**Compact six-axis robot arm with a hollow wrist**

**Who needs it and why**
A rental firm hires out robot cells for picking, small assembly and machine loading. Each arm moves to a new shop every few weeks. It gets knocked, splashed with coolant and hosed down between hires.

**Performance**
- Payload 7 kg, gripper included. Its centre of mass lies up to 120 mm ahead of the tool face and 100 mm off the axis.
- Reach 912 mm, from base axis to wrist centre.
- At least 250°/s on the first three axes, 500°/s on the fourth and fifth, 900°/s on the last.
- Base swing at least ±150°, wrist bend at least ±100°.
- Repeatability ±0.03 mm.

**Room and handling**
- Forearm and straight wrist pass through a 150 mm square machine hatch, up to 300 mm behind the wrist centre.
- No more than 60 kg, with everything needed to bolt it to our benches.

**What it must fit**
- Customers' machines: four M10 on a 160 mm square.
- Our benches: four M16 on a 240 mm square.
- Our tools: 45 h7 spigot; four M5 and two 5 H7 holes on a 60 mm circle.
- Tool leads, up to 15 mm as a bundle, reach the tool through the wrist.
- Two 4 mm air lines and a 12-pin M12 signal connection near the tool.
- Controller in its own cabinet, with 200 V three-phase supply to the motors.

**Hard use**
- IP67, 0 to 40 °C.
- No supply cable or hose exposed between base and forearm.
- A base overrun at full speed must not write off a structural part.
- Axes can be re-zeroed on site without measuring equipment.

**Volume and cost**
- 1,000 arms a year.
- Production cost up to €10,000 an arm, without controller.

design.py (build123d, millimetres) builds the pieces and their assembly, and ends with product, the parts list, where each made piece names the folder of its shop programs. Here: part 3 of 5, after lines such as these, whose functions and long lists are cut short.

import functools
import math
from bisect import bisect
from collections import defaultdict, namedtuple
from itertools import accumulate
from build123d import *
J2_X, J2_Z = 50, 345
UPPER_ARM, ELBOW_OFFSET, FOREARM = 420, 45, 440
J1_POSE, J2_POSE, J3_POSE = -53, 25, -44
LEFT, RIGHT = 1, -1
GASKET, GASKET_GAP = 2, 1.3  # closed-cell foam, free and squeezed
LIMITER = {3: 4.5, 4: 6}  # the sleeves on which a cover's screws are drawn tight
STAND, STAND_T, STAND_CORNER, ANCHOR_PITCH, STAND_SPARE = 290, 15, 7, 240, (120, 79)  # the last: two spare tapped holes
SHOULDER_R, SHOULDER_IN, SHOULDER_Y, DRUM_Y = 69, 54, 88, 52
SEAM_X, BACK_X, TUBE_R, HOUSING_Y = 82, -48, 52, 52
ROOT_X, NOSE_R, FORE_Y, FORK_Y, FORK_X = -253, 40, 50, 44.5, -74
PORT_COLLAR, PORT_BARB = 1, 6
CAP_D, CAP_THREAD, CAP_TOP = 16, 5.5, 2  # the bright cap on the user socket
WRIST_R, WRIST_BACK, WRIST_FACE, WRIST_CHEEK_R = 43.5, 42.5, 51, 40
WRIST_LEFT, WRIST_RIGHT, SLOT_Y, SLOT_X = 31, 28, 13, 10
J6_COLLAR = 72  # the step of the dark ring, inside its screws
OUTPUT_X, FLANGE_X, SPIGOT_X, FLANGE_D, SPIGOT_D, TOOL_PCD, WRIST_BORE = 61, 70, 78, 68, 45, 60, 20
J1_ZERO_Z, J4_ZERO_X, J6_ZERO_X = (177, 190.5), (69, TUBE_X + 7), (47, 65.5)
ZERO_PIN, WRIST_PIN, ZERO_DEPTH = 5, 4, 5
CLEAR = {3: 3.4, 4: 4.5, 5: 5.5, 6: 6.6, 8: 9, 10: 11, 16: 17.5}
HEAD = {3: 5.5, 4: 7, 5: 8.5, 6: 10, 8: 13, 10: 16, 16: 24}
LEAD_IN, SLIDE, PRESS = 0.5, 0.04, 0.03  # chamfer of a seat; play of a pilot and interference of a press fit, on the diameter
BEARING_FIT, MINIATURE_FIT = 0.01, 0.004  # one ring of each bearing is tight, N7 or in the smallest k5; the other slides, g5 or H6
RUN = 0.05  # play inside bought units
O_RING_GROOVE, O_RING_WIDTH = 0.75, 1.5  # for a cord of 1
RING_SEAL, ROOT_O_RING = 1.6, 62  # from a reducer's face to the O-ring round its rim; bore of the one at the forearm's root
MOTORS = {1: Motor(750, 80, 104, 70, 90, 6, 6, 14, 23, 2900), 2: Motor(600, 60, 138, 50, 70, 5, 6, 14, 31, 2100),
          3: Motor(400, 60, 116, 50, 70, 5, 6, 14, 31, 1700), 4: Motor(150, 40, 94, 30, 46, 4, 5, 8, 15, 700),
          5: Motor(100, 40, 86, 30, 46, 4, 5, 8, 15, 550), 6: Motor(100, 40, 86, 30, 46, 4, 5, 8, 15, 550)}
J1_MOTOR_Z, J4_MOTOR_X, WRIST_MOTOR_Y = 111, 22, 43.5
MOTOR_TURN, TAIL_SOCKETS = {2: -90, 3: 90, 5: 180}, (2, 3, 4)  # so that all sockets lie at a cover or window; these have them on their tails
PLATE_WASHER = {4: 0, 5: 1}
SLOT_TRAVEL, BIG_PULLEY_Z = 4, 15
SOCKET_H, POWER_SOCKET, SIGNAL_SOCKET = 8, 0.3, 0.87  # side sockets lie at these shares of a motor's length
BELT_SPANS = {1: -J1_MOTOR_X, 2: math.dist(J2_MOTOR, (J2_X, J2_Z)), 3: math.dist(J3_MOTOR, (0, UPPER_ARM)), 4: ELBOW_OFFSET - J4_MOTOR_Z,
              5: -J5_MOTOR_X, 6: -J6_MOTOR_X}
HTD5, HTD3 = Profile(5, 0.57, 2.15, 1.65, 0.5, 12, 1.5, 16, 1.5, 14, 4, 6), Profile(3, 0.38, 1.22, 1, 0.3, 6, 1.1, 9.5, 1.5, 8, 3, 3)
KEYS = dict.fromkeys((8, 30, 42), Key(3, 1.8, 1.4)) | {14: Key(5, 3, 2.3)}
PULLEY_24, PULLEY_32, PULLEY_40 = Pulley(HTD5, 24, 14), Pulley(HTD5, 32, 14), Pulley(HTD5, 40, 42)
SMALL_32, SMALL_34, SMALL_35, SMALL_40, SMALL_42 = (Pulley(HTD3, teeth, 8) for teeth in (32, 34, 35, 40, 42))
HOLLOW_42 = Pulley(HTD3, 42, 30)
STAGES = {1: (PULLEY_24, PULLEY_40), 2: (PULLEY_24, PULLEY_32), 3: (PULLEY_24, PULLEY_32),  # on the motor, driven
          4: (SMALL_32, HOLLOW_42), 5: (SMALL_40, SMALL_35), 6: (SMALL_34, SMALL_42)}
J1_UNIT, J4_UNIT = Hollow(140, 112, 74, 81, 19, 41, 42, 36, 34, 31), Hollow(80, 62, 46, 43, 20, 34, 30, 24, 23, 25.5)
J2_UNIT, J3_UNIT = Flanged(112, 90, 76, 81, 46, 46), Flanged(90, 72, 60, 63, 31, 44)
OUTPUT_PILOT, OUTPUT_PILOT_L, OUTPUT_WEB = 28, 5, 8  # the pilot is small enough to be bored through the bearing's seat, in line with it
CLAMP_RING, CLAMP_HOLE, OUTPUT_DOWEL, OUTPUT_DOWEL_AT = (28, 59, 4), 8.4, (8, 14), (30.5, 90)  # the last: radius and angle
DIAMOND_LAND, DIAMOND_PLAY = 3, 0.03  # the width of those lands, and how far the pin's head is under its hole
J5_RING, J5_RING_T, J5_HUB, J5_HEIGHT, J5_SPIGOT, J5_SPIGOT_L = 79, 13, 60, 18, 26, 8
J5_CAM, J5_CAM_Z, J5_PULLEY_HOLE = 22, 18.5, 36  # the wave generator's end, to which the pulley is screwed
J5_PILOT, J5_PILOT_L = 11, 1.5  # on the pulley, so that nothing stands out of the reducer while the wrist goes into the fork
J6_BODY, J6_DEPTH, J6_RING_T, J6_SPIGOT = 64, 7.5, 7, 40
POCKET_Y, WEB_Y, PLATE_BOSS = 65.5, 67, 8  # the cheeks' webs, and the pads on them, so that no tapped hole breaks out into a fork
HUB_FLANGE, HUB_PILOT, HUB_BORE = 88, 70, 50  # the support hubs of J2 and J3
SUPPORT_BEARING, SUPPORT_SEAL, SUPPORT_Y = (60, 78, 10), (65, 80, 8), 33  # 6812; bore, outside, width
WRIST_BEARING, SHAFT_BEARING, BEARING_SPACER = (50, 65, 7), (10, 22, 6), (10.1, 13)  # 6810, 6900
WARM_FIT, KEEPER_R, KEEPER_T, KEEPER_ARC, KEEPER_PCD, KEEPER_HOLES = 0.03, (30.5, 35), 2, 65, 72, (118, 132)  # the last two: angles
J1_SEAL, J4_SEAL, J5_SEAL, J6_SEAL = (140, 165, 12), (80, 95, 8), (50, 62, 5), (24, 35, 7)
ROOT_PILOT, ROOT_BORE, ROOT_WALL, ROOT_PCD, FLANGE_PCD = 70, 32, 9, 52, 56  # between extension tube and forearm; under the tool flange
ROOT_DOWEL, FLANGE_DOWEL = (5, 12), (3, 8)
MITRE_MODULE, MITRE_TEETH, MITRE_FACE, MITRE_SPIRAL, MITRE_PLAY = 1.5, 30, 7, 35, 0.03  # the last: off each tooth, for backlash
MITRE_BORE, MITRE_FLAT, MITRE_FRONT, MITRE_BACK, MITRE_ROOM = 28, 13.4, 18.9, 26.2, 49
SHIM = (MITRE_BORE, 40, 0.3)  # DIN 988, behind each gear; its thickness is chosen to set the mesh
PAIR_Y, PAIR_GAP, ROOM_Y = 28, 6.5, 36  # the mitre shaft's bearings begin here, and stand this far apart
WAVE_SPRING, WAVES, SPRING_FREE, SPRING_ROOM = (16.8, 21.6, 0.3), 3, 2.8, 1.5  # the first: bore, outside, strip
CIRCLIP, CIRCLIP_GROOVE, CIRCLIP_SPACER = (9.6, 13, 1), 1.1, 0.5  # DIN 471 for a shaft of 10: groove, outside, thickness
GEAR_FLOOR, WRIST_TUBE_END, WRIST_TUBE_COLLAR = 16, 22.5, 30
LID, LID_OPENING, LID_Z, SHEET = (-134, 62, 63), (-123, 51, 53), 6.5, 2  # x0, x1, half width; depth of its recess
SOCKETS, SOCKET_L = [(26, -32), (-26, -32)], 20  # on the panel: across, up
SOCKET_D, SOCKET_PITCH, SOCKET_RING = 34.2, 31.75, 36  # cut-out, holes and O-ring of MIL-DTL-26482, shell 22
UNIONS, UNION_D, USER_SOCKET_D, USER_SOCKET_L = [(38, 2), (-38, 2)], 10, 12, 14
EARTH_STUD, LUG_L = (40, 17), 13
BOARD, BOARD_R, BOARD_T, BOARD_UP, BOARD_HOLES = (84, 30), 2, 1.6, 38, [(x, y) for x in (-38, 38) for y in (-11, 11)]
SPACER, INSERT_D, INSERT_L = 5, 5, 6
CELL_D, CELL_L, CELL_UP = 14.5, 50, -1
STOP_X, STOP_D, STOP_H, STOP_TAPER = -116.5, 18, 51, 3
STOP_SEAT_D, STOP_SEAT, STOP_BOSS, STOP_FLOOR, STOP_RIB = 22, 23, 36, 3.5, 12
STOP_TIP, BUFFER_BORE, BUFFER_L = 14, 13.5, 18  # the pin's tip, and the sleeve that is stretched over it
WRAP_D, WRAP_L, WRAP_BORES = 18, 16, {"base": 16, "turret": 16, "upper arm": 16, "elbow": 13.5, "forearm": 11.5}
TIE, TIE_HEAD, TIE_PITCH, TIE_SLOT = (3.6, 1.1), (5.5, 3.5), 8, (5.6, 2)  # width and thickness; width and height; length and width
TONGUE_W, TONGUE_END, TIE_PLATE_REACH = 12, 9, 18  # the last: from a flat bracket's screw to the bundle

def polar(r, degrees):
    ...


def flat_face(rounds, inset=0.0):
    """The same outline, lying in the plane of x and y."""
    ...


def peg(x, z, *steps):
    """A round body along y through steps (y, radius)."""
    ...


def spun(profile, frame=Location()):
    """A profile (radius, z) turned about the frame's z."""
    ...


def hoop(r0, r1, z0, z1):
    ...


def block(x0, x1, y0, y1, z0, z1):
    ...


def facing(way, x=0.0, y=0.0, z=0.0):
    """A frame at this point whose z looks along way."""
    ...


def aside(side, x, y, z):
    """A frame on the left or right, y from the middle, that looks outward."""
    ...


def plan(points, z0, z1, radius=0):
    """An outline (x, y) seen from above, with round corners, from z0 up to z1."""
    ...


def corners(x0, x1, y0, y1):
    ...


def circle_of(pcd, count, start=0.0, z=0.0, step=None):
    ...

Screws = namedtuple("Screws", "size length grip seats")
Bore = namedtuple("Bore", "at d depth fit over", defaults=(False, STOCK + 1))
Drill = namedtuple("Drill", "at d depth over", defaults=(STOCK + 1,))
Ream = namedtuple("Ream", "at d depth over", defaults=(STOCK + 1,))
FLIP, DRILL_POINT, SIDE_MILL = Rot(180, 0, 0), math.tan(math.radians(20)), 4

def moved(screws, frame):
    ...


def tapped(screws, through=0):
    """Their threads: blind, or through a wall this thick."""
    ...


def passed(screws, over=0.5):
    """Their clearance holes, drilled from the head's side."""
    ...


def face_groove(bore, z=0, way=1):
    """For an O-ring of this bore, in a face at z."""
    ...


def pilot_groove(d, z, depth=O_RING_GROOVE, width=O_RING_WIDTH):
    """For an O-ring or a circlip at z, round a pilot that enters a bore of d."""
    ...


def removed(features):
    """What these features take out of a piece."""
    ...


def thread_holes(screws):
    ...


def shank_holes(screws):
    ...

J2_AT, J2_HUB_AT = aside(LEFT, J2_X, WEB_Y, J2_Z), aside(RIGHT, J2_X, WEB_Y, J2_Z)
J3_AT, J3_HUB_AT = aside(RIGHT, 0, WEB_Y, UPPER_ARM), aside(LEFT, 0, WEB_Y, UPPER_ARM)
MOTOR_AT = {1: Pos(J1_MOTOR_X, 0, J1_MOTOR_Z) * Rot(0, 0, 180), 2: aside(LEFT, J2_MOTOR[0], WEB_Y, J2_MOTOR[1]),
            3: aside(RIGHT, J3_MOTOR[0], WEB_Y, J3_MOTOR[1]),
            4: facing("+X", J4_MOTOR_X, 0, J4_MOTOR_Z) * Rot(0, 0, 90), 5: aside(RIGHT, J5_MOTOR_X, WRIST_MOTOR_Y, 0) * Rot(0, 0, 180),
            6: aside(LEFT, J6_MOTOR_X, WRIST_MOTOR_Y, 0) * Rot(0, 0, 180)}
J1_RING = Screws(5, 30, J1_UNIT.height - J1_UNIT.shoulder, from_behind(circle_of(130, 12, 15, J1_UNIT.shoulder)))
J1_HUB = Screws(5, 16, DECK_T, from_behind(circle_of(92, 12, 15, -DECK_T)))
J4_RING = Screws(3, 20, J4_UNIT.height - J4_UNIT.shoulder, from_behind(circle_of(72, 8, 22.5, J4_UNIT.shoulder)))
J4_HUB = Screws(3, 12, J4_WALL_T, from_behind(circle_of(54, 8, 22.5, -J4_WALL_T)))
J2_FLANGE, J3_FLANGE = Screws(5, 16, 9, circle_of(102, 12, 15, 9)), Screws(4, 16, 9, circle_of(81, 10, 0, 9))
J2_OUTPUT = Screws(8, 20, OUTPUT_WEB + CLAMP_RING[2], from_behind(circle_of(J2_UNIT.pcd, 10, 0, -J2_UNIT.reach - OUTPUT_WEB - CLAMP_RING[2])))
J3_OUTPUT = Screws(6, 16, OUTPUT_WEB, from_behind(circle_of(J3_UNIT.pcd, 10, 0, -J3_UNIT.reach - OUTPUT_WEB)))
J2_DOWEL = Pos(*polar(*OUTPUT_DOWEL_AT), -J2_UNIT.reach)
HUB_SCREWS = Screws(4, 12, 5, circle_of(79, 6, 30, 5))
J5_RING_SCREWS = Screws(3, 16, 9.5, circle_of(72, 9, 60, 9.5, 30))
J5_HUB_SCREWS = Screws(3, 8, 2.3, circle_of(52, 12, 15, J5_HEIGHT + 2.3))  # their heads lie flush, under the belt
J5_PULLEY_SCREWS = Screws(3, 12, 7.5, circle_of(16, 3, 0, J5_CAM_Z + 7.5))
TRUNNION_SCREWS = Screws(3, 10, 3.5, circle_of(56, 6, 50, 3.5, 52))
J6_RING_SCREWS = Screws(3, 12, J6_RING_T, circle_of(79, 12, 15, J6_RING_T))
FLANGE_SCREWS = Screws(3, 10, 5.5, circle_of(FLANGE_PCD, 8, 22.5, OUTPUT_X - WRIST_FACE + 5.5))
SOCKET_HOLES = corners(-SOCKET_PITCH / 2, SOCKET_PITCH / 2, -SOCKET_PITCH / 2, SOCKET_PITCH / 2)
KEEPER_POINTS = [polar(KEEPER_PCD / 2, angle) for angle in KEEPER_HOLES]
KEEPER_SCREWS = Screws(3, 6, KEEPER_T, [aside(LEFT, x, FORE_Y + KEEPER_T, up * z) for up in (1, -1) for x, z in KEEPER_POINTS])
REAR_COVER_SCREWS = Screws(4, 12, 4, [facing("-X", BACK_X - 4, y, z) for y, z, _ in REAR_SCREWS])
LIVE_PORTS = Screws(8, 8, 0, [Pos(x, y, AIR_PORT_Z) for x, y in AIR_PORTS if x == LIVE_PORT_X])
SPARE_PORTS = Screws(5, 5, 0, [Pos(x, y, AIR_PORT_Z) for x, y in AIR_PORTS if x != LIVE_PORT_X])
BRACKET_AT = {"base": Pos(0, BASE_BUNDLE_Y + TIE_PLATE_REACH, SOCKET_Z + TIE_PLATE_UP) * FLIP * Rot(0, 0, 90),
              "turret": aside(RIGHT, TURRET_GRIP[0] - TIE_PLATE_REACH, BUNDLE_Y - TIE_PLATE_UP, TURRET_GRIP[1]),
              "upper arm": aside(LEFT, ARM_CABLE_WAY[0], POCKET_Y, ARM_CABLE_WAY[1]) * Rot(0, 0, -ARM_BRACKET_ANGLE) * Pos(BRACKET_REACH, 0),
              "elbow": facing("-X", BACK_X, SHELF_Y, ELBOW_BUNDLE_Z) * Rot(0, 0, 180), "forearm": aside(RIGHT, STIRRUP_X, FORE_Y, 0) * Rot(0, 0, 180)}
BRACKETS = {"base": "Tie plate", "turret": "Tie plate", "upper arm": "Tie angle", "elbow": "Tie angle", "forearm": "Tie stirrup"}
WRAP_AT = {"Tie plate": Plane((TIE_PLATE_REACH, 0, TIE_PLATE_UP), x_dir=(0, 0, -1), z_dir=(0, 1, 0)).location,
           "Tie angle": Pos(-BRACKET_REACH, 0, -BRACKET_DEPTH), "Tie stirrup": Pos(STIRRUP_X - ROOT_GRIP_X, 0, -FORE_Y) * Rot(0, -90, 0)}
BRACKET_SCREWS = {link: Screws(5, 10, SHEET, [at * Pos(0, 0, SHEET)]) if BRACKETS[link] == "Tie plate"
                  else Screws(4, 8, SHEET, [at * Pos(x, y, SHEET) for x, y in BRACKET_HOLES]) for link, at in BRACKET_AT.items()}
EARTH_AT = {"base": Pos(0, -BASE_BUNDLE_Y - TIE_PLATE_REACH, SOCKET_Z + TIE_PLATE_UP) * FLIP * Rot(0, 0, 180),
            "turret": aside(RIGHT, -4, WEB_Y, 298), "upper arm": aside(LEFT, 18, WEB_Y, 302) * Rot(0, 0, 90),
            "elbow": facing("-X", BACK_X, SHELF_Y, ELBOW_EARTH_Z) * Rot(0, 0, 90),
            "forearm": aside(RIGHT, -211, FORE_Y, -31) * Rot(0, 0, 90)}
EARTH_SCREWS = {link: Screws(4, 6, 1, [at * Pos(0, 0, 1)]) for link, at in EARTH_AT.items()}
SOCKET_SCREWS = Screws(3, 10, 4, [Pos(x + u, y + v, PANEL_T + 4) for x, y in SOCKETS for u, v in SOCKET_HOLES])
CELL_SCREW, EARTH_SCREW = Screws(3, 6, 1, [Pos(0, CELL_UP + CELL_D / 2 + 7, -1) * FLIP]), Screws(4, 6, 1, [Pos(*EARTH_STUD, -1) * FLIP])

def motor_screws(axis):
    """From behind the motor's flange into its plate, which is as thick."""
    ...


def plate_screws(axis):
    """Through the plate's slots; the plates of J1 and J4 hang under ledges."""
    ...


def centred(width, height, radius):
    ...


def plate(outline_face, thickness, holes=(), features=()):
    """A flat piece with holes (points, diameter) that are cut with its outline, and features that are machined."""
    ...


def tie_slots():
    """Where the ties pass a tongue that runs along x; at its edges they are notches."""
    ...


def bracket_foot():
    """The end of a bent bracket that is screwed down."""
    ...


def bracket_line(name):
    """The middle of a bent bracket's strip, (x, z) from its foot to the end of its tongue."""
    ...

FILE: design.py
def make_bent_bracket(name):
    with BuildPart() as bracket:
        with BuildSketch(Plane.XZ):
            with BuildLine():
                FilletPolyline(*bracket_line(name), radius=1.5 * SHEET)
            trace(line_width=SHEET)
        extrude(amount=TONGUE_W / 2, both=True)
        extrude(bracket_foot(), SHEET)
        extrude(tie_slots().moved(WRAP_AT[name] * Pos(WRAP_D / 2, 0) * Rot(0, 90, 0)), SHEET, mode=Mode.SUBTRACT)
    return bracket.part


def make_bearing_keeper():
    """An arc that lies over the outer ring of the 6810, with an ear for its two screws."""
    with BuildSketch() as arc:
        with BuildLine(mode=Mode.PRIVATE) as middle:
            CenterArc((0, 0), sum(KEEPER_R) / 2, KEEPER_ARC, sum(KEEPER_HOLES) / 2 - KEEPER_ARC)
        SlotArc(middle.line.edge(), KEEPER_R[1] - KEEPER_R[0])
        add(flat_face([(x, y, CLEAR[KEEPER_SCREWS.size] / 2 + KEEPER_T) for x, y in KEEPER_POINTS]))
    return plate(arc.sketch, KEEPER_T, [(KEEPER_POINTS, CLEAR[KEEPER_SCREWS.size])])


def make_clamp_ring():
    """It spreads the load of the J2 output's screws over the casting."""
    holes = [(seat.position.X, seat.position.Y) for seat in J2_OUTPUT.seats]
    with BuildSketch() as disc:
        Circle(CLAMP_RING[1] / 2)
    return plate(disc.sketch, CLAMP_RING[2], [([(0, 0)], CLAMP_RING[0]), (holes, CLAMP_HOLE)])


def make_battery_board():
    return plate(flat_face(centred(*BOARD, BOARD_R)), BOARD_T, [(BOARD_HOLES, 3.2)])


# ---------------------------------------------------------------- turned pieces
# outside and inside: steps (diameter, from z, to z); edge: the lead-in on each of their corners;
# grooves: (diameter, z) for O-rings, and with a depth and a width for circlips.
Turned = namedtuple("Turned", "outside inside edge grooves", defaults=((), LEAD_IN, ()))


def contour(steps, edge, way=1):
    """Points (radius, z) along the steps. way is 1 outside and -1 inside. A low step is a ramp, the lead-in of a seat."""
    points = []
    for k, (d, z0, z1) in enumerate(steps):
        rises = [way * (d - steps[j][0]) / 2 if 0 <= j < len(steps) else 2 * edge for j in (k - 1, k + 1)]
        a, b = (max(min(edge, rise / 2, (z1 - z0) / 4), 0) for rise in rises)
        start = [(d / 2, z0 + 1)] if 0 < rises[0] < 0.2 else [(d / 2 - way * a, z0)] * (a > 0) + [(d / 2, z0 + a)]
        points += start + [(d / 2, z1 - b)] + [(d / 2 - way * b, z1)] * (b > 0)
    return points


def turned(form, features=(), milled=()):
    outside = contour(form.outside, form.edge)
    inside = contour(form.inside, form.edge, -1) or [(0, outside[0][1]), (0, outside[-1][1])]
    with BuildPart() as piece:
        with BuildSketch(Plane.XZ):
            Polygon(*outside, *reversed(inside), align=None)
        revolve(axis=Axis.Z)
        for cutter in [*(pilot_groove(*groove) for groove in form.grooves), *milled, *removed(features)]:
            add(cutter, mode=Mode.SUBTRACT)
    return piece.part


def make_key(size, length):
    with BuildPart() as key:
        with BuildSketch():
            SlotOverall(length, size, rotation=90)
        extrude(amount=size)
    return key.part


def key_seat(pulley, z):
    """The floor of the keyway under a pulley that begins at z of its shaft."""
    return facing("+X", pulley.bore / 2 - KEYS[pulley.bore].sunk, 0, z + pulley.profile.length / 2)


def keyway(pulley, z):
    return make_key(KEYS[pulley.bore].size, pulley.profile.key).moved(key_seat(pulley, z))


# The hub's journal is g5 and half a millimetre longer than its bearing, so that the reducer alone locates the link.
HUB_END, HUB_SHOULDER = SUPPORT_Y - WEB_Y, SUPPORT_Y + SUPPORT_BEARING[2] + 0.5 - WEB_Y
HUB = Turned([(SUPPORT_BEARING[0] - 2 * BEARING_FIT, HUB_END, HUB_SHOULDER), (SUPPORT_SEAL[0], HUB_SHOULDER, SHOULDER_IN - WEB_Y),
              (HUB_PILOT - SLIDE, SHOULDER_IN - WEB_Y, 0), (HUB_FLANGE, 0, HUB_SCREWS.grip)], [(HUB_BORE, HUB_END, HUB_SCREWS.grip)],
             1, [(HUB_PILOT, -4)])
# Along the J5 axis, from the wrist centre. The trunnion's journal is g5 too, and the 6900s slide into it from both ends, up to its rib.
SHIM_BACK, PAIR_END, PULLEY_Y1 = MITRE_BACK + SHIM[2], PAIR_Y + 2 * SHAFT_BEARING[2] + PAIR_GAP, WRIST_MOTOR_Y + MOTORS[5].shaft_length
PULLEY_Y0, RIB_Z = PULLEY_Y1 - HTD3.length, PAIR_Y + SHAFT_BEARING[2] - WRIST_LEFT
PAIR_Z, TRUNNION_L, RIB_END = PAIR_END - WRIST_LEFT, FORE_Y - WRIST_LEFT, RIB_Z + PAIR_GAP - SPRING_ROOM
CIRCLIP_Y = PAIR_END + CIRCLIP_SPACER
TRUNNION = Turned([(MITRE_ROOM - SLIDE, PAIR_Y - WRIST_LEFT, 0), (J5_SEAL[1] - 0.4, 0, TRUNNION_SCREWS.grip),
                   (WRIST_BEARING[0] - 2 * BEARING_FIT, TRUNNION_SCREWS.grip, TRUNNION_L)],
                  [(SHAFT_BEARING[1] + BEARING_FIT, PAIR_Y - WRIST_LEFT, RIB_Z), (SHAFT_BEARING[1] - 5, RIB_Z, RIB_END),
                   (SHAFT_BEARING[1] + BEARING_FIT, RIB_END, PAIR_Z), (45, PAIR_Z, TRUNNION_L)], 0.3, [(MITRE_ROOM, -1.3)])
MITRE_SHAFT = Turned([(MITRE_BORE - SLIDE, MITRE_FRONT, SHIM_BACK), (MITRE_BORE + 4, SHIM_BACK, PAIR_Y - 0.4), (12.5, PAIR_Y - 0.4, PAIR_Y),
                      (SHAFT_BEARING[0] + MINIATURE_FIT, PAIR_Y, PULLEY_Y0), (SMALL_42.bore - SLIDE / 2, PULLEY_Y0, PULLEY_Y1)], edge=0.3,
                     grooves=[(SHAFT_BEARING[0], CIRCLIP_Y + CIRCLIP_GROOVE / 2, (SHAFT_BEARING[0] - CIRCLIP[0]) / 2, CIRCLIP_GROOVE)])
STOP_PIN = Turned([(STOP_SEAT_D + PRESS, -STOP_SEAT, 0), (STOP_D, STOP_TAPER, STOP_H - BUFFER_L), (STOP_TIP, STOP_H - BUFFER_L, STOP_H)])
# Along the J6 axis, from the wrist centre. The tube is pressed in up to its collar, which holds it true to the flange's seal.
WRIST_TUBE = Turned([(WRIST_TUBE_END + PRESS, SLOT_X, GEAR_FLOOR), (WRIST_TUBE_COLLAR, GEAR_FLOOR, GEAR_FLOOR + 2),
                     (J6_SEAL[0], GEAR_FLOOR + 2, SPIGOT_X)], [(WRIST_BORE, SLOT_X, SPIGOT_X)], 0.3)
TOOL_FLANGE = Turned([(FLANGE_D, OUTPUT_X, FLANGE_X), (SPIGOT_D, FLANGE_X, SPIGOT_X)],
                     [(J6_SPIGOT, OUTPUT_X, OUTPUT_X + 2.5), (J6_SEAL[0] + 2, OUTPUT_X + 2.5, SPIGOT_X - J6_SEAL[2]),
                      (J6_SEAL[1], SPIGOT_X - J6_SEAL[2], SPIGOT_X)])


def cable_tube(unit):
    wall, end, seat = (2 if unit is J1_UNIT else 1.2), -unit.tail - 3, unit.height - 5
    return Turned([(unit.tube - 0.2, end, seat), (unit.tube - SLIDE, seat, unit.height), (unit.tube + 5, unit.height, unit.height + 2)],
                  [(round(unit.tube - 2 * wall - 0.1, 1), end, unit.height + 2)], wall / 4)


def make_cable_tube(unit):
    return turned(cable_tube(unit))


def make_support_hub():
    return turned(HUB, passed(HUB_SCREWS))


def make_trunnion():
    return turned(TRUNNION, passed(TRUNNION_SCREWS))


def gear_flat(z=0):
    """The flat that drives a mitre gear, on a shaft whose origin lies z from the wrist centre."""
    return block(MITRE_FLAT, MITRE_BORE, -8, 8, MITRE_FRONT - 1 - z, MITRE_BACK - z)


def make_mitre_shaft():
    return turned(MITRE_SHAFT, milled=[keyway(SMALL_42, PULLEY_Y0), gear_flat()])


def make_stop_pin():
    return turned(STOP_PIN)


def make_wrist_tube():
    return turned(WRIST_TUBE)


def tool_flange_features():
    screws, thick = moved(FLANGE_SCREWS, Pos(0, 0, WRIST_FACE)), FLANGE_X - OUTPUT_X
    return [*(Bore(seat, 6, 0, over=4) for seat in screws.seats), *passed(screws),
            *tapped(Screws(5, 0, 0, circle_of(TOOL_PCD, 4, 45, FLANGE_X)), thick),
            *(Ream(at, 5, 6, 0.5) for at in circle_of(TOOL_PCD, 2, 90, FLANGE_X)),
            Ream(Pos(FLANGE_PCD / 2, 0, OUTPUT_X) * FLIP, FLANGE_DOWEL[0], FLANGE_DOWEL[1] / 2, 0.5),
            Ream(facing("-X", -FLANGE_D / 2, 0, J6_ZERO_X[1]), WRIST_PIN, ZERO_DEPTH)]


def make_tool_flange():
    return turned(TOOL_FLANGE, tool_flange_features())


def pulley_radius(pulley):
    return round(pulley.teeth * pulley.profile.pitch / (2 * math.pi) - pulley.profile.rise, 2)


# The J5 pulley has a hub, by which it is screwed to its wave generator; the others are keyed.
J5_PULLEY_AT = Pos(0, 0, PULLEY_Y1 - WRIST_RIGHT) * FLIP
J5_PULLEY_L = PULLEY_Y1 - WRIST_RIGHT - J5_CAM_Z


def pulley_blank(pulley):
    belt, d, seat = pulley.profile, 2 * pulley_radius(pulley), J5_PULLEY_L - J5_PULLEY_SCREWS.grip
    wheel = [(math.ceil(d + 2 * belt.back + 2), 0, belt.flange), (d, belt.flange, belt.length)]
    if pulley == SMALL_35:
        end = J5_PULLEY_L + J5_PILOT_L
        return Turned([*wheel, (J5_CAM, belt.length, J5_PULLEY_L), (J5_PILOT - SLIDE / 2, J5_PULLEY_L, end)],
                      [(J5_CAM, 0, seat), (pulley.bore, seat, end)], 0.3)
    return Turned(wheel, [(pulley.bore, 0, belt.length)], 0.3)


def set_screw_tip(pulley):
    """It bears on the key; in the thin rim of the J4 pulley, on the shaft opposite."""
    key, z = KEYS[pulley.bore], (pulley.profile.length + pulley.profile.flange) / 2
    return facing("-X", -pulley.bore / 2, 0, z) if pulley == HOLLOW_42 else facing("+X", pulley.bore / 2 + key.size - key.sunk, 0, z)


def pulley_features(pulley):
    if pulley == SMALL_35:
        return passed(moved(J5_PULLEY_SCREWS, J5_PULLEY_AT.inverse()))
    size, rim, tip = pulley.profile.screw, pulley_radius(pulley) - pulley.bore / 2, set_screw_tip(pulley)
    bore, wall = tip * Pos(0, 0, pulley.bore / 2 - abs(tip.position.X)), min(rim, 3 * size)
    return [Drill(bore * Pos(0, 0, rim), size, rim - wall, 0.5)] * (rim > wall) + tapped(Screws(size, 0, 0, [bore * Pos(0, 0, wall)]), wall)


def groove_centres(pulley):
    """An HTD groove along x is three arcs. These are the centres of its root and of the round tip on its left."""
    belt, r = pulley.profile, pulley_radius(pulley)
    root, tip = r - belt.depth + belt.root, r - belt.tip
    angle = math.acos((root ** 2 + tip ** 2 - (belt.root + belt.tip) ** 2) / (2 * root * tip))
    return Vector(root, 0), Vector(*polar(tip, math.degrees(angle)))


@functools.cache
def make_pulley(pulley):
    """One flange each: the two pulleys of a belt face opposite ways, and guide it between them."""
    belt, r, key, (root, tip) = pulley.profile, pulley_radius(pulley), KEYS[pulley.bore], groove_centres(pulley)
    flank, land = root + (tip - root).normalized() * belt.root, tip.normalized() * r
    with BuildSketch() as groove:
        with BuildLine():
            TangentArc(flank, land, tangent=(tip - root).rotate(Axis.Z, -90))
            Line(land, (r + 1, land.Y))
            mirror(about=Plane.XZ)
            Line((r + 1, land.Y), (r + 1, -land.Y))
            ThreePointArc(flank, (r - belt.depth, 0), (flank.X, -flank.Y))
        make_face()
    keyed = [block(0, pulley.bore / 2 + key.room, -key.size / 2, key.size / 2, 0, belt.length)] * (pulley != SMALL_35)
    with BuildPart() as wheel:
        add(turned(pulley_blank(pulley), pulley_features(pulley), keyed))
        with BuildSketch(Plane.XY.offset(belt.flange)):
            with PolarLocations(0, pulley.teeth):
                add(groove.sketch)
        extrude(amount=belt.length, mode=Mode.SUBTRACT)
    return wheel.part


# ---------------------------------------------------------------- bought units
# Motors have catalogue flanges and pilots. Their lengths and shafts, and the reducers' housings, are built to the robot maker's order
def unit_part(*rings, less=(), more=()):
    """Rings (inner radius, outer radius, from z, to z) run together."""
    with BuildPart() as part:
        with BuildSketch(Plane.XZ):
            for r0, r1, z0, z1 in rings:
                Polygon((r0, z0), (r1, z0), (r1, z1), (r0, z1), align=None)
        revolve(axis=Axis.Z)
        for solid in more:
            add(solid)
        if less:
            add(list(less), mode=Mode.SUBTRACT)
    return part.part


def race(r0, r1, z0, z1):
    """The track in which a rib of this size runs."""
    return hoop(r0 - 1, r1 + RUN, z0 - RUN, z1 + RUN)


def socket_half(axis):
    return 5 if MOTORS[axis].frame == 40 else 7


def motor_socket(axis, power):
    """The foot of a keyed socket, on the motor's tail or its side. Its plug is an angled one."""
    m = MOTORS[axis]
    if axis in TAIL_SOCKETS:
        return Pos(m.frame / 8, (socket_half(axis) + 2) * (-1 if power else 1), -m.length) * FLIP
    return facing("+X", m.frame / 2, 0, -round(m.length * (POWER_SOCKET if power else SIGNAL_SOCKET)))


@functools.cache
def make_motor(axis):
    """Stator, rotor, brake and encoder."""
    m, s = MOTORS[axis], socket_half(axis)
    half, neck, core = m.frame / 2, m.shaft / 2 + 1.5, m.frame / 4
    coils, brake, seat = -round(0.55 * m.length), -round(0.78 * m.length), m.shaft_length - STAGES[axis][0].profile.length
    sockets = [block(-s, s, -s, s, -3, SOCKET_H).cut(block(-1, 1, -s, s, SOCKET_H - 1, SOCKET_H)).moved(motor_socket(axis, power))
               for power in (True, False)]
    on_stator = 0 if axis in TAIL_SOCKETS else 1
    with BuildSketch() as frame:
        RectangleRounded(m.frame, m.frame, 3)
        with PolarLocations(m.pcd / 2 + 4, 4, 45):
            SlotCenterToCenter(8, HEAD[m.screw] + 1.5, mode=Mode.SUBTRACT)
    with BuildPart() as stator:
        with BuildSketch():
            RectangleRounded(m.frame, m.frame, 3)
        extrude(amount=-m.flange)
        extrude(frame.sketch, coils)
        add([hoop(0, (m.pilot - SLIDE) / 2, 0, 2.5), *sockets[:on_stator]])
        add([hoop(0, neck + RUN, coils, 3), hoop(0, core + 0.4, coils + 4 - RUN, -8 + RUN), *shank_holes(motor_screws(axis))], mode=Mode.SUBTRACT)
    with BuildPart() as holding:
        extrude(frame.sketch.moved(Pos(0, 0, coils)), brake - coils)
        add(hoop(0, neck + RUN, brake, coils), mode=Mode.SUBTRACT)
    rotor = unit_part((0, neck, brake - 6, seat), (0, core, coils + 4, -8), (0, (m.shaft - SLIDE / 2) / 2, seat, m.shaft_length),
                      less=[keyway(STAGES[axis][0], seat)])
    encoder = unit_part((0, half - 1, -m.length, brake), more=sockets[on_stator:], less=[hoop(0, neck + 0.5, brake - 7, brake)])
    return stator.part, rotor, holding.part, encoder


@functools.cache
def make_hollow_reducer(unit):
    """Circular spline, flexspline with the output ring, and wave generator. A crossed-roller bearing lies between the first two."""
    hub, spline, shaft, top = unit.hub / 2, unit.spline / 2, unit.shaft / 2, unit.height - 5
    rollers, collar = (hub, hub + 2, unit.shoulder + 2, unit.shoulder + 6), (shaft, shaft + 3, 1, 4)
    ring_screws, hub_screws = (J1_RING, J1_HUB) if unit is J1_UNIT else (J4_RING, J4_HUB)
    fixed = unit_part((shaft + RUN, (unit.pilot - SLIDE) / 2, -3, 0), (shaft + RUN, hub, 0, 6), (spline + 0.6, hub, 6, top - 0.5), rollers,
                      less=[race(*collar), face_groove(unit.pilot + 2), *thread_holes(hub_screws)])
    output = unit_part((hub + RUN, (unit.ring - SLIDE) / 2, unit.shoulder, top), (unit.tube / 2, (unit.ring - SLIDE) / 2, top, unit.height),
                       (spline - 0.4, spline + 0.4, 7, top),
                       less=[race(*rollers), pilot_groove(unit.ring, unit.height - RING_SEAL), *shank_holes(ring_screws)])
    pulley = STAGES[1 if unit is J1_UNIT else 4][1]
    seat = pulley.profile.length - unit.tail
    cam = unit_part((unit.bore / 2, shaft - SLIDE / 4, -unit.tail, seat), (unit.bore / 2, shaft + 1.5, seat, -4),
                    (unit.bore / 2, shaft, -4, top - 0.5),
                    collar, (shaft, spline - 0.45, 7, 15), less=[keyway(pulley, -unit.tail)])
    return fixed, output, cam


@functools.cache
def make_flanged_reducer(unit):
    """Circular spline with the housing, flexspline with the output, and wave generator."""
    out, spline, face, seat = unit.output / 2, unit.spline / 2, -unit.reach, BIG_PULLEY_Z
    rollers, collar, cup, mouth = (out - 1, out + 3, face + 5, face + 8), (9, 12, 8, 11), face + 9.5, seat - 4
    flange_screws, output_screws = (J2_FLANGE, J2_OUTPUT) if unit is J2_UNIT else (J3_FLANGE, J3_OUTPUT)
    dowel = [hoop(0, OUTPUT_DOWEL[0] / 2, 0, OUTPUT_DOWEL[1] / 2).moved(J2_DOWEL)] * (unit is J2_UNIT)
    fixed = unit_part((out + RUN, (unit.body - SLIDE) / 2, face + 3, cup - 0.2), (spline + 0.6, (unit.body - SLIDE) / 2, cup - 0.2, 0),
                      (spline + 0.6, unit.flange / 2, 0, flange_screws.grip), (spline + 0.6, spline + 3, flange_screws.grip, mouth + 0.5),
                      (9 + RUN, spline + 3, mouth + 0.5, seat - 1), (9 + RUN, 16, 5.5, mouth + 0.5),
                      less=[race(*rollers), race(*collar), face_groove(unit.body + 2), *shank_holes(flange_screws)])
    output = unit_part((0, (OUTPUT_PILOT - SLIDE / 2) / 2, face - OUTPUT_PILOT_L, face), (0, out, face, cup), rollers,
                       (out - 6, spline + 0.4, cup, cup + 1), (spline - 0.4, spline + 0.4, cup + 1, mouth),
                       less=[face_groove(unit.output - 5, face), *thread_holes(output_screws), *dowel])
    cam = unit_part((17, spline - 0.45, 4.5, mouth), (0, spline - 0.45, 2, 4.5), (0, 9, 4.5, seat), collar,
                    (0, (PULLEY_32.bore - SLIDE / 2) / 2, seat, seat + HTD5.length), less=[keyway(PULLEY_32, seat)])
    return fixed, output, cam


@functools.cache
def make_j5_reducer():
    """A flat gear of 43 pitch diameter. Its wave generator has one bearing in the hub's end, and one in the output's spigot."""
    hub, spline, end, wall = (J5_HUB - SLIDE) / 2, J4_UNIT.spline / 2, J5_CAM / 2, J5_HEIGHT - 4
    rollers, collar = (hub, hub + 2, 3, 8), (end, end + 2, wall + 1, J5_HEIGHT - 1)
    fixed = unit_part((spline + 0.5, hub, 2, wall), (end + RUN, hub, wall, J5_HEIGHT), rollers,
                      less=[race(*collar), pilot_groove(J5_HUB, J5_HEIGHT - RING_SEAL), *thread_holes(J5_HUB_SCREWS)])
    output = unit_part((0, (J5_SPIGOT - SLIDE / 2) / 2, -J5_SPIGOT_L, 0), (0, J5_RING / 2, 0, 1.5), (hub + RUN, J5_RING / 2, 1.5, J5_RING_T),
                       (spline - 0.3, spline + 0.3, 1.5, wall - 0.5),
                       less=[race(*rollers), hoop(0, 5 + RUN, -6.5, 2), *shank_holes(J5_RING_SCREWS),
                             *(hoop(0, 3, 0, 4).moved(seat) for seat in J5_RING_SCREWS.seats)])
    cam = unit_part((0, 5, -6, 7.5), (0, spline - 0.35, 7.5, wall - 0.5), (0, end, wall - 0.5, J5_CAM_Z), collar,
                    less=[hoop(0, J5_PILOT / 2, J5_CAM_Z - J5_PILOT_L - 0.5, J5_CAM_Z), *thread_holes(J5_PULLEY_SCREWS)])
    return fixed, output, cam


@functools.cache
def make_j6_reducer():
    """Its rear end, with the input bearing, is slim enough to stand in the gears' room."""
    bore, face, out, rear, seat = J6_SEAL[0] / 2 + 0.5, OUTPUT_X - WRIST_FACE, 31, MITRE_ROOM / 2 - 0.5, SHIM_BACK - WRIST_FACE
    rollers, collar, dowel = (out, out + 2, 4, 6), (16, 18, -10.5, -9), hoop(0, FLANGE_DOWEL[0] / 2, -FLANGE_DOWEL[1] / 2 - 0.5, 0)
    fixed = unit_part((out + RUN, WRIST_R, 0, J6_RING_T), (out + RUN, J6_COLLAR / 2, J6_RING_T, face - 0.5), (22, out + 1, 0, 2.9),
                      (22, (J6_BODY - SLIDE) / 2, -J6_DEPTH, 0), (22, rear, -8.3, -J6_DEPTH), (16 + RUN, rear, -11.5, -8.3),
                      less=[race(*rollers), race(*collar), face_groove(J6_BODY + 2), *shank_holes(J6_RING_SCREWS)])
    output = unit_part((bore, out, 3, face), rollers, (bore, (J6_SPIGOT - SLIDE) / 2, face, face + 2), (21.2, 21.8, -8, 3),
                       less=[face_groove(J6_SPIGOT + 2, face, -1), *thread_holes(FLANGE_SCREWS), dowel.moved(Pos(FLANGE_PCD / 2, 0, face))])
    cam = unit_part((bore, (MITRE_BORE - SLIDE) / 2, MITRE_FRONT - WRIST_FACE, seat), (bore, 16, seat, 2.5), collar, (16, 21.15, -8, -2),
                    less=[gear_flat(WRIST_FACE)])
    return fixed, output, cam


def mitre_flank():
    """One side of a tooth gap at the heel, as (across, up from the pitch cone): an involute on the back cone."""
    m, back = MITRE_MODULE, MITRE_MODULE * MITRE_TEETH / math.sqrt(2)
    base, involute = back * math.cos(math.radians(20)), lambda angle: math.tan(angle) - angle
    half = (math.pi * m / 4 + MITRE_PLAY / 2) / back - involute(math.radians(20))
    radii = [back + rise * m for rise in (-1.25, -0.9, -0.45, 0, 0.4, 0.8, 1.2)]
    angles = [half + involute(math.acos(base / r)) for r in radii]
    return [(r * math.sin(angle), r * math.cos(angle) - back) for r, angle in zip(radii, angles)]


def make_mitre_gear(hand):
    """Its cone's apex is the origin. The left-hand gear has a tooth over its flat, and the right-hand one a gap."""
    m, pitch, lean = MITRE_MODULE, MITRE_MODULE * MITRE_TEETH / 2, math.sqrt(0.5)
    toe, bore, twist = 1 - MITRE_FACE * lean / pitch, MITRE_BORE / 2, hand * math.degrees(math.tan(math.radians(MITRE_SPIRAL)) / lean)
    on_cone = lambda up, share=1: ((pitch + up * lean) * share, (pitch - up * lean) * share)
    sections = []
    for share in 0.7, 0.8, 0.9, 1, 1.1:
        a, b = ([Vector(on_cone(up)[0], side * across, on_cone(up)[1]).rotate(Axis.Z, twist * math.log(share)) * share
                 for across, up in mitre_flank()] for side in (1, -1))
        sections.append(Wire([Edge.make_spline(a), Edge.make_line(a[-1], b[-1]), Edge.make_spline(b[::-1]), Edge.make_line(b[0], a[0])]))
    gap, rim = Solid.make_loft(sections), SHIM[1] / 2
    with BuildPart() as gear:
        with BuildSketch(Plane.XZ):
            Polygon((bore, MITRE_FRONT), (2 * pitch * toe - MITRE_FRONT, MITRE_FRONT), on_cone(m, toe), on_cone(m), (rim, 2 * pitch - rim),
                    (rim, MITRE_BACK), (bore, MITRE_BACK), align=None)
        revolve(axis=Axis.Z)
        add(block(MITRE_FLAT + SLIDE / 2, bore + 0.5, -5, 5, MITRE_FRONT, MITRE_BACK))
        add([gap.rotate(Axis.Z, (k + (hand == LEFT) / 2) * 360 / MITRE_TEETH) for k in range(MITRE_TEETH)], mode=Mode.SUBTRACT)
    return gear.part


def make_ring(bore, outside, length):
    """A shim, spacer or sleeve."""
    return unit_part((bore / 2, outside / 2, 0, length))


def make_wave_spring():
    """One open turn. It stands 0.2 higher than its room, into the ring on which it presses."""
    (bore, outside, strip), turn = WAVE_SPRING, 352
    with BuildPart() as spring:
        for angle in (turn * k / 36 for k in range(37)):
            lift = (SPRING_ROOM + 0.2 - strip) * (1 + math.cos(math.radians(WAVES * angle))) / 2
            with BuildSketch(Plane.XZ.rotated((0, 0, angle))):
                with Locations((bore / 2, lift)):
                    Rectangle((outside - bore) / 2, strip, align=Align.MIN)
        loft()
    return spring.part


def make_circlip():
    groove, outside, thickness = CIRCLIP
    lugs = [(outside / 2 + 0.1, side * 2.2) for side in (LEFT, RIGHT)]
    with BuildPart() as clip:
        with BuildSketch():
            Circle(outside / 2)
            with Locations(lugs):
                Circle(1.7)
                Circle(0.75, mode=Mode.SUBTRACT)
            Circle(groove / 2, mode=Mode.SUBTRACT)
            Rectangle(outside, 1.4, align=(Align.MIN, Align.CENTER), mode=Mode.SUBTRACT)
        extrude(amount=thickness)
    return clip.part


@functools.cache
def make_bearing(sizes):
    """Inner and outer ring, with a rib for the row of balls."""
    bore, outside, width = sizes
    split = bore / 2 + 0.16 * (outside - bore)
    balls = (split, split + 2, width / 2 - 1, width / 2 + 1)
    return unit_part((bore / 2, split, 0, width), balls), unit_part((split + RUN, outside / 2, 0, width), less=[race(*balls)])


def make_lip_seal(sizes):
    """Its closed side is at the top."""
    r0, r1, width = sizes[0] / 2, sizes[1] / 2, sizes[2]
    with BuildPart() as seal:
        with BuildSketch(Plane.XZ):
            Polygon((r1, 0), (r1, width), (r0 + 0.6, width), (r0 + 0.6, width / 2), (r0 - 0.15, width / 4), (r0 + 0.6, 0.8),
                    (r0 + 2, 0.8), (r0 + 2, width - 1.5),
                    (r1 - 1.5, width - 1.5), (r1 - 1.5, 0), align=None)
        revolve(axis=Axis.Z)
    return seal.part


def make_o_ring(bore):
    with BuildPart() as ring:
        Torus(bore / 2 + 0.5, 0.5)
    return ring.part


def belt_length(axis):
    (a, b), span = STAGES[axis], BELT_SPANS[axis]
    straight = 2 * span + (pulley_radius(a) - pulley_radius(b)) ** 2 / span
    return a.profile.pitch * round(straight / a.profile.pitch + (a.teeth + b.teeth) / 2)


def make_belt(axis):
    """From the motor's pulley at the origin to the driven one on x. The teeth of each span are one strip, and those in the grooves
    are left out."""
    (a, b), profile = STAGES[axis], STAGES[axis][0].profile
    rounds = [(0, 0, pulley_radius(a)), (BELT_SPANS[axis], 0, pulley_radius(b))]
    ends = [x + way * (math.sqrt(2 * r * profile.depth) + profile.pitch) for (x, _, r), way in zip(rounds, (1, -1))]
    with BuildSketch() as teeth:
        add(flat_face(rounds))
        add(flat_face(rounds, profile.depth), mode=Mode.SUBTRACT)
        Polygon(*corners(*ends, -50, 50), align=None, mode=Mode.INTERSECT)
    with BuildPart() as belt:
        with BuildSketch():
            add(flat_face(rounds, -profile.back))
            add(flat_face(rounds), mode=Mode.SUBTRACT)
            add(teeth.sketch)
        extrude(amount=profile.width / 2, both=True)
    return belt.part


def hexagon(across, z0, z1):
    return plan([polar(across / math.sqrt(3), 60 * k) for k in range(6)], z0, z1)


def make_cap_screw(size, length):
    r, key = HEAD[size] / 2, {3: 2.5, 4: 3, 5: 4, 6: 5, 8: 6, 10: 8, 16: 14}[size]
    with BuildPart() as screw:
        add(spun([(0, -length), (size / 2, -length), (size / 2, 0), (r, 0), (r, 0.9 * size), (r - 0.09 * size, size), (0, size)]))
        add(hexagon(key, 0.45 * size, size), mode=Mode.SUBTRACT)
    return screw.part


def make_button_screw(size, length):
    with BuildPart() as screw:
        add(spun([(0, -length), (size / 2, -length), (size / 2, 0), (0.95 * size, 0), (0.95 * size, 0.08 * size),
                  (0.75 * size, 0.33 * size), (0.39 * size, 0.55 * size), (0, 0.55 * size)]))
        add(hexagon(0.62 * size, 0.2 * size, size), mode=Mode.SUBTRACT)
    return screw.part


def make_set_screw(size, length):
    return unit_part((0, size / 2, -length, 0), less=[hexagon(size / 2, -size / 2, 0)])


def make_washer(size):
    bore, outside, thickness = {5: (5.3, 10, 1), 10: (10.5, 20, 2), 16: (17, 30, 3)}[size]
    return unit_part((bore / 2, outside / 2, 0, thickness))


def make_thin_nut(size):
    with BuildPart() as nut:
        add(hexagon({10: 16, 12: 18}[size], 0, size / 2))
        Hole(size / 2)
    return nut.part


def make_dowel(d, length):
    return unit_part((0, d / 2, 0, length))


def make_diamond_pin(d, length):
    """Its lower half is pressed in. The head is relieved to two lands, which lie on x."""
    r, land = (d - DIAMOND_PLAY) / 2, DIAMOND_LAND / 2
    x = math.sqrt(r * r - land * land)
    with BuildPart() as pin:
        add(spun([(0, 0), (d / 2, 0), (d / 2, length / 2), (r, length / 2), (r, length - LEAD_IN), (r - LEAD_IN, length), (0, length)]))
        with BuildSketch(Plane.XY.offset(length / 2)):
            Polygon((x, land), (x, d), (-x, d), (-x, land), (0, r - 0.5), align=None)
            mirror(about=Plane.XZ)
        extrude(amount=length / 2, mode=Mode.SUBTRACT)
    return pin.part


def make_insert():
    return unit_part((2, INSERT_D / 2, -INSERT_L, 0))


def make_limiter(size, length):
    return unit_part((CLEAR[size] / 2, LIMITER[size] / 2, -length, 0))


def make_spacer():
    return unit_part((CLEAR[3] / 2, 3, 0, SPACER))


def make_wrap(bore):
    """It stands 0.2 into the ties that squeeze it."""
    return unit_part((bore / 2, WRAP_D / 2 + 0.2, -WRAP_L / 2, WRAP_L / 2))


def make_cable_tie():
    """Drawn tight round a wrap and the tongue beside it, and cut off at its head."""
    (width, thickness), r, waist = TIE, WRAP_D / 2, (TONGUE_W - TIE_SLOT[1]) / 2
    x, y = polar(r, math.degrees(math.atan2(waist, r + SHEET) + math.acos(r / math.hypot(r + SHEET, waist))))
    with BuildSketch() as held:
        Circle(r)
        Polygon((r + SHEET, waist), (x, y), (x, -y), (r + SHEET, -waist), align=None)
    with BuildPart() as tie:
        with BuildSketch():
            offset(held.sketch, thickness)
            add(held.sketch, mode=Mode.SUBTRACT)
        extrude(amount=width / 2, both=True)
        add(block(-r - TIE_HEAD[1] - 0.3, -r - 0.3, *(way * TIE_HEAD[0] / 2 for way in (-1, 1, -1, 1))))
    return tie.part


def make_p_clip(d, size):
    """Its screw is at the origin, and what it holds runs along y."""
    reach = d / 2 + 7
    with BuildPart() as clip:
        add([block(-5, reach, -5, 5, 0, 1), peg(reach, d / 2 + 1, (-5, d / 2 + 0.98), (5, d / 2 + 0.98))])
        add([peg(reach, d / 2 + 1, (-6, d / 2), (6, d / 2)), hoop(0, CLEAR[size] / 2, 0, 1)], mode=Mode.SUBTRACT)
    return clip.part


def make_earth_lug():
    """Its barrel points along x."""
    barrel = hoop(0, 1.9, LUG_L / 2, LUG_L).moved(facing("+X", 0, 0, 2))
    return unit_part((CLEAR[EARTH_SCREW.size] / 2, 4, 0, 1), more=[block(3, LUG_L / 2 + 1, -1.5, 1.5, 0, 1), barrel])


def make_cell():
    return unit_part((0, CELL_D / 2, -CELL_L / 2, CELL_L / 2))


def make_panel_socket():
    flange = SOCKET_SCREWS.grip
    holes = [hoop(0, CLEAR[3] / 2, 0, flange).moved(Pos(x, y)) for x, y in SOCKET_HOLES]
    return unit_part((0, SOCKET_D / 2 - 0.3, -SOCKET_L, 6), (14.5, 17.5, flange, 19),
                     more=[plan(corners(-20, 20, -20, 20), 0, flange, 3), block(-1, 1, 12.5, 15, 6, 18)],
                     less=[face_groove(SOCKET_RING), *holes])

def make_air_union():
    return unit_part((2, UNION_D / 2, -SOCKET_L, 0), (2, 5.5, 5, 13), more=[hexagon(15, 0, 5)], less=[hoop(0, 2, 0, 5), face_groove(UNION_D + 1)])


def make_user_socket():
    r, floor = USER_SOCKET_D / 2, USER_SOCKET_L - 6
    return unit_part((0, 9, -8, 0), (0, r, 0, floor), (4.3, r, floor, USER_SOCKET_L), more=[block(-0.7, 0.7, 3.3, 5, floor, USER_SOCKET_L - 1)],
                     less=[face_groove(USER_SOCKET_D + 1, 0, -1)])


def make_socket_cap():
    """It bears on the user socket's end, and keeps it tight while no tool is plugged in."""
    with BuildPart() as cap:
        add(hoop(0, CAP_D / 2, -CAP_THREAD, CAP_TOP))
        fillet(edges().filter_by(GeomType.CIRCLE).sort_by(Axis.Z)[-1], CAP_TOP / 2)
        add(hoop(0, USER_SOCKET_D / 2, -CAP_THREAD, 0), mode=Mode.SUBTRACT)
    return cap.part


def make_air_port():
    """A bulkhead piece: the tool's M5 fitting goes in from outside, in place of the plug, and the tube stays on the barb inside."""
    r, end, floor = LIVE_PORTS.size / 2, -LIVE_PORTS.length, -SPARE_PORTS.length - 0.5
    return unit_part((2.5, r + 1.5, 0, PORT_COLLAR), (2.5, r, floor, 0), (1, r, end, floor), (1, 1.5, end - PORT_BARB, end),
                     less=[hexagon(3, end + 0.5, floor)])


def make_air_plug():
    return unit_part((0, 4, 0, 2.5), (0, 2.5, -SPARE_PORTS.length, 0), less=[hexagon(4, 0.7, 3)])


# ---------------------------------------------------------------- where each copy goes, in the order of assembly
LINKS = {"base": Pos(0, 0, STAND_T) * Rot(0, 0, -90)}
LINKS["turret"] = LINKS["base"] * Rot(0, 0, J1_POSE)
LINKS["upper arm"] = LINKS["turret"] * Pos(J2_X, 0, J2_Z) * Rot(0, -J2_POSE, 0)
LINKS["elbow"] = LINKS["upper arm"] * Pos(0, 0, UPPER_ARM) * Rot(0, -J3_POSE, 0)
LINKS["forearm"] = LINKS["wrist"] = LINKS["flange"] = LINKS["elbow"] * Pos(FOREARM, 0, ELBOW_OFFSET)
MOTOR_LINKS = {1: "base", 2: "turret", 3: "upper arm", 4: "elbow", 5: "forearm", 6: "forearm"}
LINKS |= {f"J{axis} {shaft}": LINKS[link] for axis, link in MOTOR_LINKS.items() for shaft in ("rotor", "input")} | {"mitre shaft": LINKS["wrist"]}
PLACES, BODIES, JOINS, ORDER, BELTS = defaultdict(list), defaultdict(list, base=[]), [], [], {}
HERE, SIDES = Location(), {LEFT: "Left", RIGHT: "Right"}
PULLEY_NAMES = {PULLEY_24: "Pulley 24-5M", PULLEY_32: "Pulley 32-5M", PULLEY_40: "Pulley 40-5M", SMALL_32: "Pulley 32-3M",
                SMALL_34: "Pulley 34-3M", SMALL_35: "Pulley 35-3M", SMALL_40: "Pulley 40-3M", SMALL_42: "Pulley 42-3M",
                HOLLOW_42: "Hollow pulley 42-3M"}
MOTOR_PARTS, REDUCER_PARTS = ("Stator", "Rotor", "Brake", "Encoder"), ("circular spline", "flexspline", "wave generator")


def fit(body, name, *places):
    """Notes copies of a piece at these places of a body, and gives their names."""
    copies = [f"{name}-{len(PLACES[name]) + k}" for k in range(1, len(places) + 1)]
    PLACES[name] += [LINKS[body] * place for place in places or [HERE]]
    BODIES[body] += copies or [f"{name}-1"]
    return copies or [f"{name}-1"]


def way_of(body, at):
    return [round(v, 6) for v in Plane(LINKS[body] * at).z_dir]


def point_of(body, at):
    return [round(v, 4) for v in (LINKS[body] * at).position]


def put(copies, body, at, travel):
    """They come in along this frame's z."""
    return {"put": copies, "from": way_of(body, at), "travel": travel}


def lay(body, name, at, travel=40):
    return put(fit(body, name, at), body, at, travel)


def press(step, into, how="press"):
    JOINS.extend([copy, *into, how] for copy in step["put"])
    return step


def bond(step, into):
    """With retaining compound, up to a shoulder."""
    return press(step, into, "glue")


def screw(body, screws, travel=60, kind="Screw"):
    return put(fit(body, f"{kind} M{screws.size}x{screws.length}", *screws.seats), body, screws.seats[0], travel)


def bench(name, first, *steps):
    """What is built aside, and goes in as one."""
    ORDER.append({"group": name, "steps": [{"put": first}, *steps]})
    return [f"@{name}"]


def bearing(name, at, inner_body, outer_body, seat=()):
    """Without a seat that it is pressed into, it has a transition fit on its shaft, and is shut in between shoulder and spacers."""
    inner, outer = fit(inner_body, f"Bearing {name} inner ring", at), fit(outer_body, f"Bearing {name} outer ring", at)
    JOINS.extend([*outer, casting, "press"] for casting in seat)
    return inner + outer


def pulley_on(body, pulley, at):
    wheel = fit(body, PULLEY_NAMES[pulley], at)
    BELTS.setdefault(6 if body == "mitre shaft" else int(body[1]), {})["driver" if "rotor" in body else "driven"] = (wheel[0], at)
    return wheel


def pulley_steps(body, pulley, at, shaft_end):
    """The key carries the torque; the set screw keeps the pulley in line."""
    belt, key = pulley.profile, KEYS[pulley.bore]
    return [lay(body, f"Key {key.size}x{key.size}x{belt.key}", at * key_seat(pulley, 0), 10), put(pulley_on(body, pulley, at), body, shaft_end, 40),
            lay(body, f"Set screw M{belt.screw}x{belt.screw_length}", at * set_screw_tip(pulley) * Pos(0, 0, belt.screw_length))]


def motor_frame(axis):
    return MOTOR_AT[axis] * Rot(0, 0, MOTOR_TURN.get(axis, 0))


def motor_steps(axis, travel):
    """The motor goes onto its plate on the bench, then into its link. The belts of J1 and J4 lie behind their motors, and go in first."""
    link, motor, at, pulley = MOTOR_LINKS[axis], MOTORS[axis], motor_frame(axis), STAGES[axis][0]
    parts = [fit(f"J{axis} rotor" if part == "Rotor" else link, f"{part} {motor.watts} W", at)[0] for part in MOTOR_PARTS]
    unit = bench(f"J{axis} motor", fit(link, f"Motor plate J{axis}" if axis < 5 else "Small motor plate", MOTOR_AT[axis]),
                 put(parts, link, at * FLIP, 50),
                 screw(link, moved(motor_screws(axis), at), motor.length + 20),
                 *pulley_steps(f"J{axis} rotor", pulley, at * Pos(0, 0, motor.shaft_length - pulley.profile.length), at))
    driven = (at.inverse() * BELTS[axis]["driven"][1]).position
    belt = fit(link, f"Belt J{axis}",
               at * Pos(0, 0, motor.shaft_length - pulley.profile.length / 2) * Rot(0, 0, math.degrees(math.atan2(driven.Y, driven.X))))
    BELTS[axis]["motor"] = parts[:2]
    screws = plate_screws(axis)
    steps = [put(unit, link, screws.seats[0], travel)]
    if washer := PLATE_WASHER[screws.size]:
        steps += [put(fit(link, f"Washer M{screws.size}", *(seat * Pos(0, 0, -washer) for seat in screws.seats)), link, screws.seats[0], travel)]
    # The belt is an endless one: it is slipped on while the motor is slid inward, and tensioned before the screws are tightened
    steps.insert(0 if axis in (1, 4) else len(steps), {"put": belt, "in_place": "wound"})
    return steps + [screw(link, screws, travel)]


def reducer(axis, fixed, at, output, at_in_output):
    return [fit(body, f"J{axis} {part}", place)[0]
            for body, part, place in zip((fixed, output, f"J{axis} input"), REDUCER_PARTS, (at, at_in_output, at))]


def o_ring(body, bore, face):
    """In its groove in a unit's mounting face, which looks along z."""
    return lay(body, f"O-ring {bore}x1", face * Pos(0, 0, -O_RING_GROOVE / 2), 90)


def pilot_ring(body, groove, at):
    """Stretched over a pilot into its groove (bore, z)."""
    return lay(body, f"O-ring {groove[0] - 2}x1", at * Pos(0, 0, groove[1]), 30)


def hollow_joint(axis, unit, at, fixed, output, at_in_output):
    parts, pulley = reducer(axis, fixed, at, output, at_in_output), STAGES[axis][1]
    return bench(f"J{axis} reducer", parts, bond(lay(output, f"Cable tube J{axis}", at_in_output, 100), parts[1:2]),
                 o_ring(fixed, unit.pilot + 2, at * FLIP),
                 pilot_ring(output, (unit.ring, unit.height - RING_SEAL), at_in_output),
                 *pulley_steps(f"J{axis} input", pulley, at * Pos(0, 0, pulley.profile.length - unit.tail) * FLIP, at * FLIP))


def support_steps(fork, link, casting, side, half):
    """The bearing and seal in a link's idle side."""
    inner = fit(fork, "Bearing 6812 inner ring", {"turret": J2_HUB_AT, "upper arm": J3_HUB_AT}[fork] * Pos(0, 0, HUB_END))
    outer = fit(link, "Bearing 6812 outer ring", aside(side, 0, SUPPORT_Y, 0))
    JOINS.append([*outer, *casting, "press"])
    return [put(inner + outer, link, aside(side, 0, 0, 0), 60),
            press(lay(link, "Lip seal 65x80x8", aside(side, 0, half - SUPPORT_SEAL[2], 0)), casting)]


def fork_steps(axis, unit, at, hub_at, fork, link, flange_screws, output_screws):
    """The reducer goes in through one cheek, and its output is screwed through the other. The hub comes last, so that the fork is not strained."""
    in_link = aside(LEFT if axis == 2 else RIGHT, 0, WEB_Y, 0)
    parts, dowel, ring = reducer(axis, fork, at, link, in_link), [], []
    if axis == 2:
        dowel = [dowel_step(link, OUTPUT_DOWEL, in_link * J2_DOWEL * FLIP, parts[1:2], "Diamond pin")]
        ring = [lay(link, "Clamp ring", in_link * Pos(0, 0, -unit.reach - OUTPUT_WEB) * FLIP, 150)]
    unit_ready = bench(f"J{axis} reducer", parts, o_ring(fork, unit.body + 2, at * FLIP),
                       o_ring(link, unit.output - 5, in_link * Pos(0, 0, -unit.reach) * FLIP), *dowel,
                       *pulley_steps(f"J{axis} input", PULLEY_32, at * Pos(0, 0, BIG_PULLEY_Z + HTD5.length) * FLIP, at))
    hub = bench(f"J{axis} hub", fit(fork, "Support hub", hub_at), pilot_ring(fork, (HUB_PILOT, 0), hub_at * Pos(0, 0, HUB.grooves[0][1]) * FLIP))
    return [put(unit_ready, fork, at, 90), screw(fork, moved(flange_screws, at)), *ring, screw(link, moved(output_screws, in_link), 150),
            put(hub, fork, hub_at, 70), screw(fork, moved(HUB_SCREWS, hub_at)), *motor_steps(axis, 190)]


def grip_steps(link, way_in):
    """The harness is wrapped and tied to its bracket outside the link, at a mark that sets its free length; then the bracket goes in."""
    name, at = BRACKETS[link], BRACKET_AT[link]
    bracket, wrap = fit(link, name, at), fit(link, f"Harness wrap {WRAP_BORES[link]:g}", at * WRAP_AT[name])
    ties = fit(link, "Cable tie", *(at * WRAP_AT[name] * Pos(0, 0, way * TIE_PITCH / 2) for way in (-1, 1)))
    JOINS.extend([tie, *held, "tie"] for tie in ties for held in (bracket, wrap))
    tied = bench(f"{link} grip", bracket, put(wrap, link, at * WRAP_AT[name] * Rot(0, -90, 0), 30), {"put": ties, "in_place": "tied"})
    return [{"put": tied, "path": [list((LINKS[link] * at * Pos(*move)).position - (LINKS[link] * at).position) for move in way_in]},
            screw(link, BRACKET_SCREWS[link], 90)]


def earth_steps(link, travel=40):
    return [lay(link, "Earth lug", EARTH_AT[link], travel), screw(link, EARTH_SCREWS[link], travel)]


def dowel_step(link, sizes, at, into, kind="Dowel"):
    """Half of it stands out."""
    return press(lay(link, "{} {}x{}".format(kind, *sizes), at * Pos(0, 0, -sizes[1] / 2), 20), into)


def gasket_steps(link, gaskets, screws, shell=None):
    """From inside: the limiters, which are pressed into a moulded shell and lie loose in a plate, then the foam over their ends."""
    inside = screws.seats[0] * FLIP
    limiters = put(fit(link, f"Limiter M{screws.size}x{screws.grip:g}", *screws.seats), link, inside, 20)
    return [press(limiters, shell) if shell else limiters, put(gaskets, link, inside, 30)]


def cover_steps(link, name, seat, screws, inserts, holes=()):
    """The two side covers of a link, on their gaskets."""
    steps, half = [], len(screws.seats) // 2
    for side, seats in ((LEFT, screws.seats[:half]), (RIGHT, screws.seats[half:])):
        outward, flat = aside(side, 0, 0, 0), facing("-Y", 0, side * (seat + GASKET_GAP / 2) + GASKET / 2)
        shell = fit(link, f"{SIDES[side]} {name} cover")
        seals = fit(link, f"{name.capitalize()} gasket", flat) + [copy for x in holes for copy in fit(link, "Sleeve gasket", flat * Pos(x, 0))]
        melted_in = press(put(fit(link, "Insert M4", *inserts(side)), link, outward, 20), shell)  # the knurled inserts are set hot
        ready = bench(f"{SIDES[side].lower()} {name} cover", shell, melted_in, *gasket_steps(link, seals, screws._replace(seats=seats), shell))
        steps += [put(ready, link, outward, 50), screw(link, screws._replace(seats=seats))]
    return steps


def rear_cover_steps():
    shell, seal = fit("elbow", "Rear cover"), fit("elbow", "Rear gasket", facing("+X", BACK_X - (GASKET_GAP + GASKET) / 2))
    ready = bench("rear cover", shell, *gasket_steps("elbow", seal, REAR_COVER_SCREWS, shell))
    return [put(ready, "elbow", facing("-X"), 70), screw("elbow", REAR_COVER_SCREWS, 80)]


def sealed_plate(link, name, at, screws, kind, fittings=()):
    seal = fit(link, f"{name} gasket", at * Pos(0, 0, -(GASKET_GAP + GASKET) / 2))
    ready = bench(name.lower(), fit(link, name, at), *gasket_steps(link, seal, screws), *fittings)
    return [put(ready, link, at, 60), screw(link, screws, kind=kind)]


def sealed_fitting(link, name, at, bore, way=1):
    """A socket or union with the O-ring under its flange; way is -1 if it comes from inside."""
    face = at * FLIP if way > 0 else at
    copy = fit(link, name, at)
    return put(bench(copy[0].lower(), copy, o_ring(link, bore, face)), link, face * FLIP, 40)
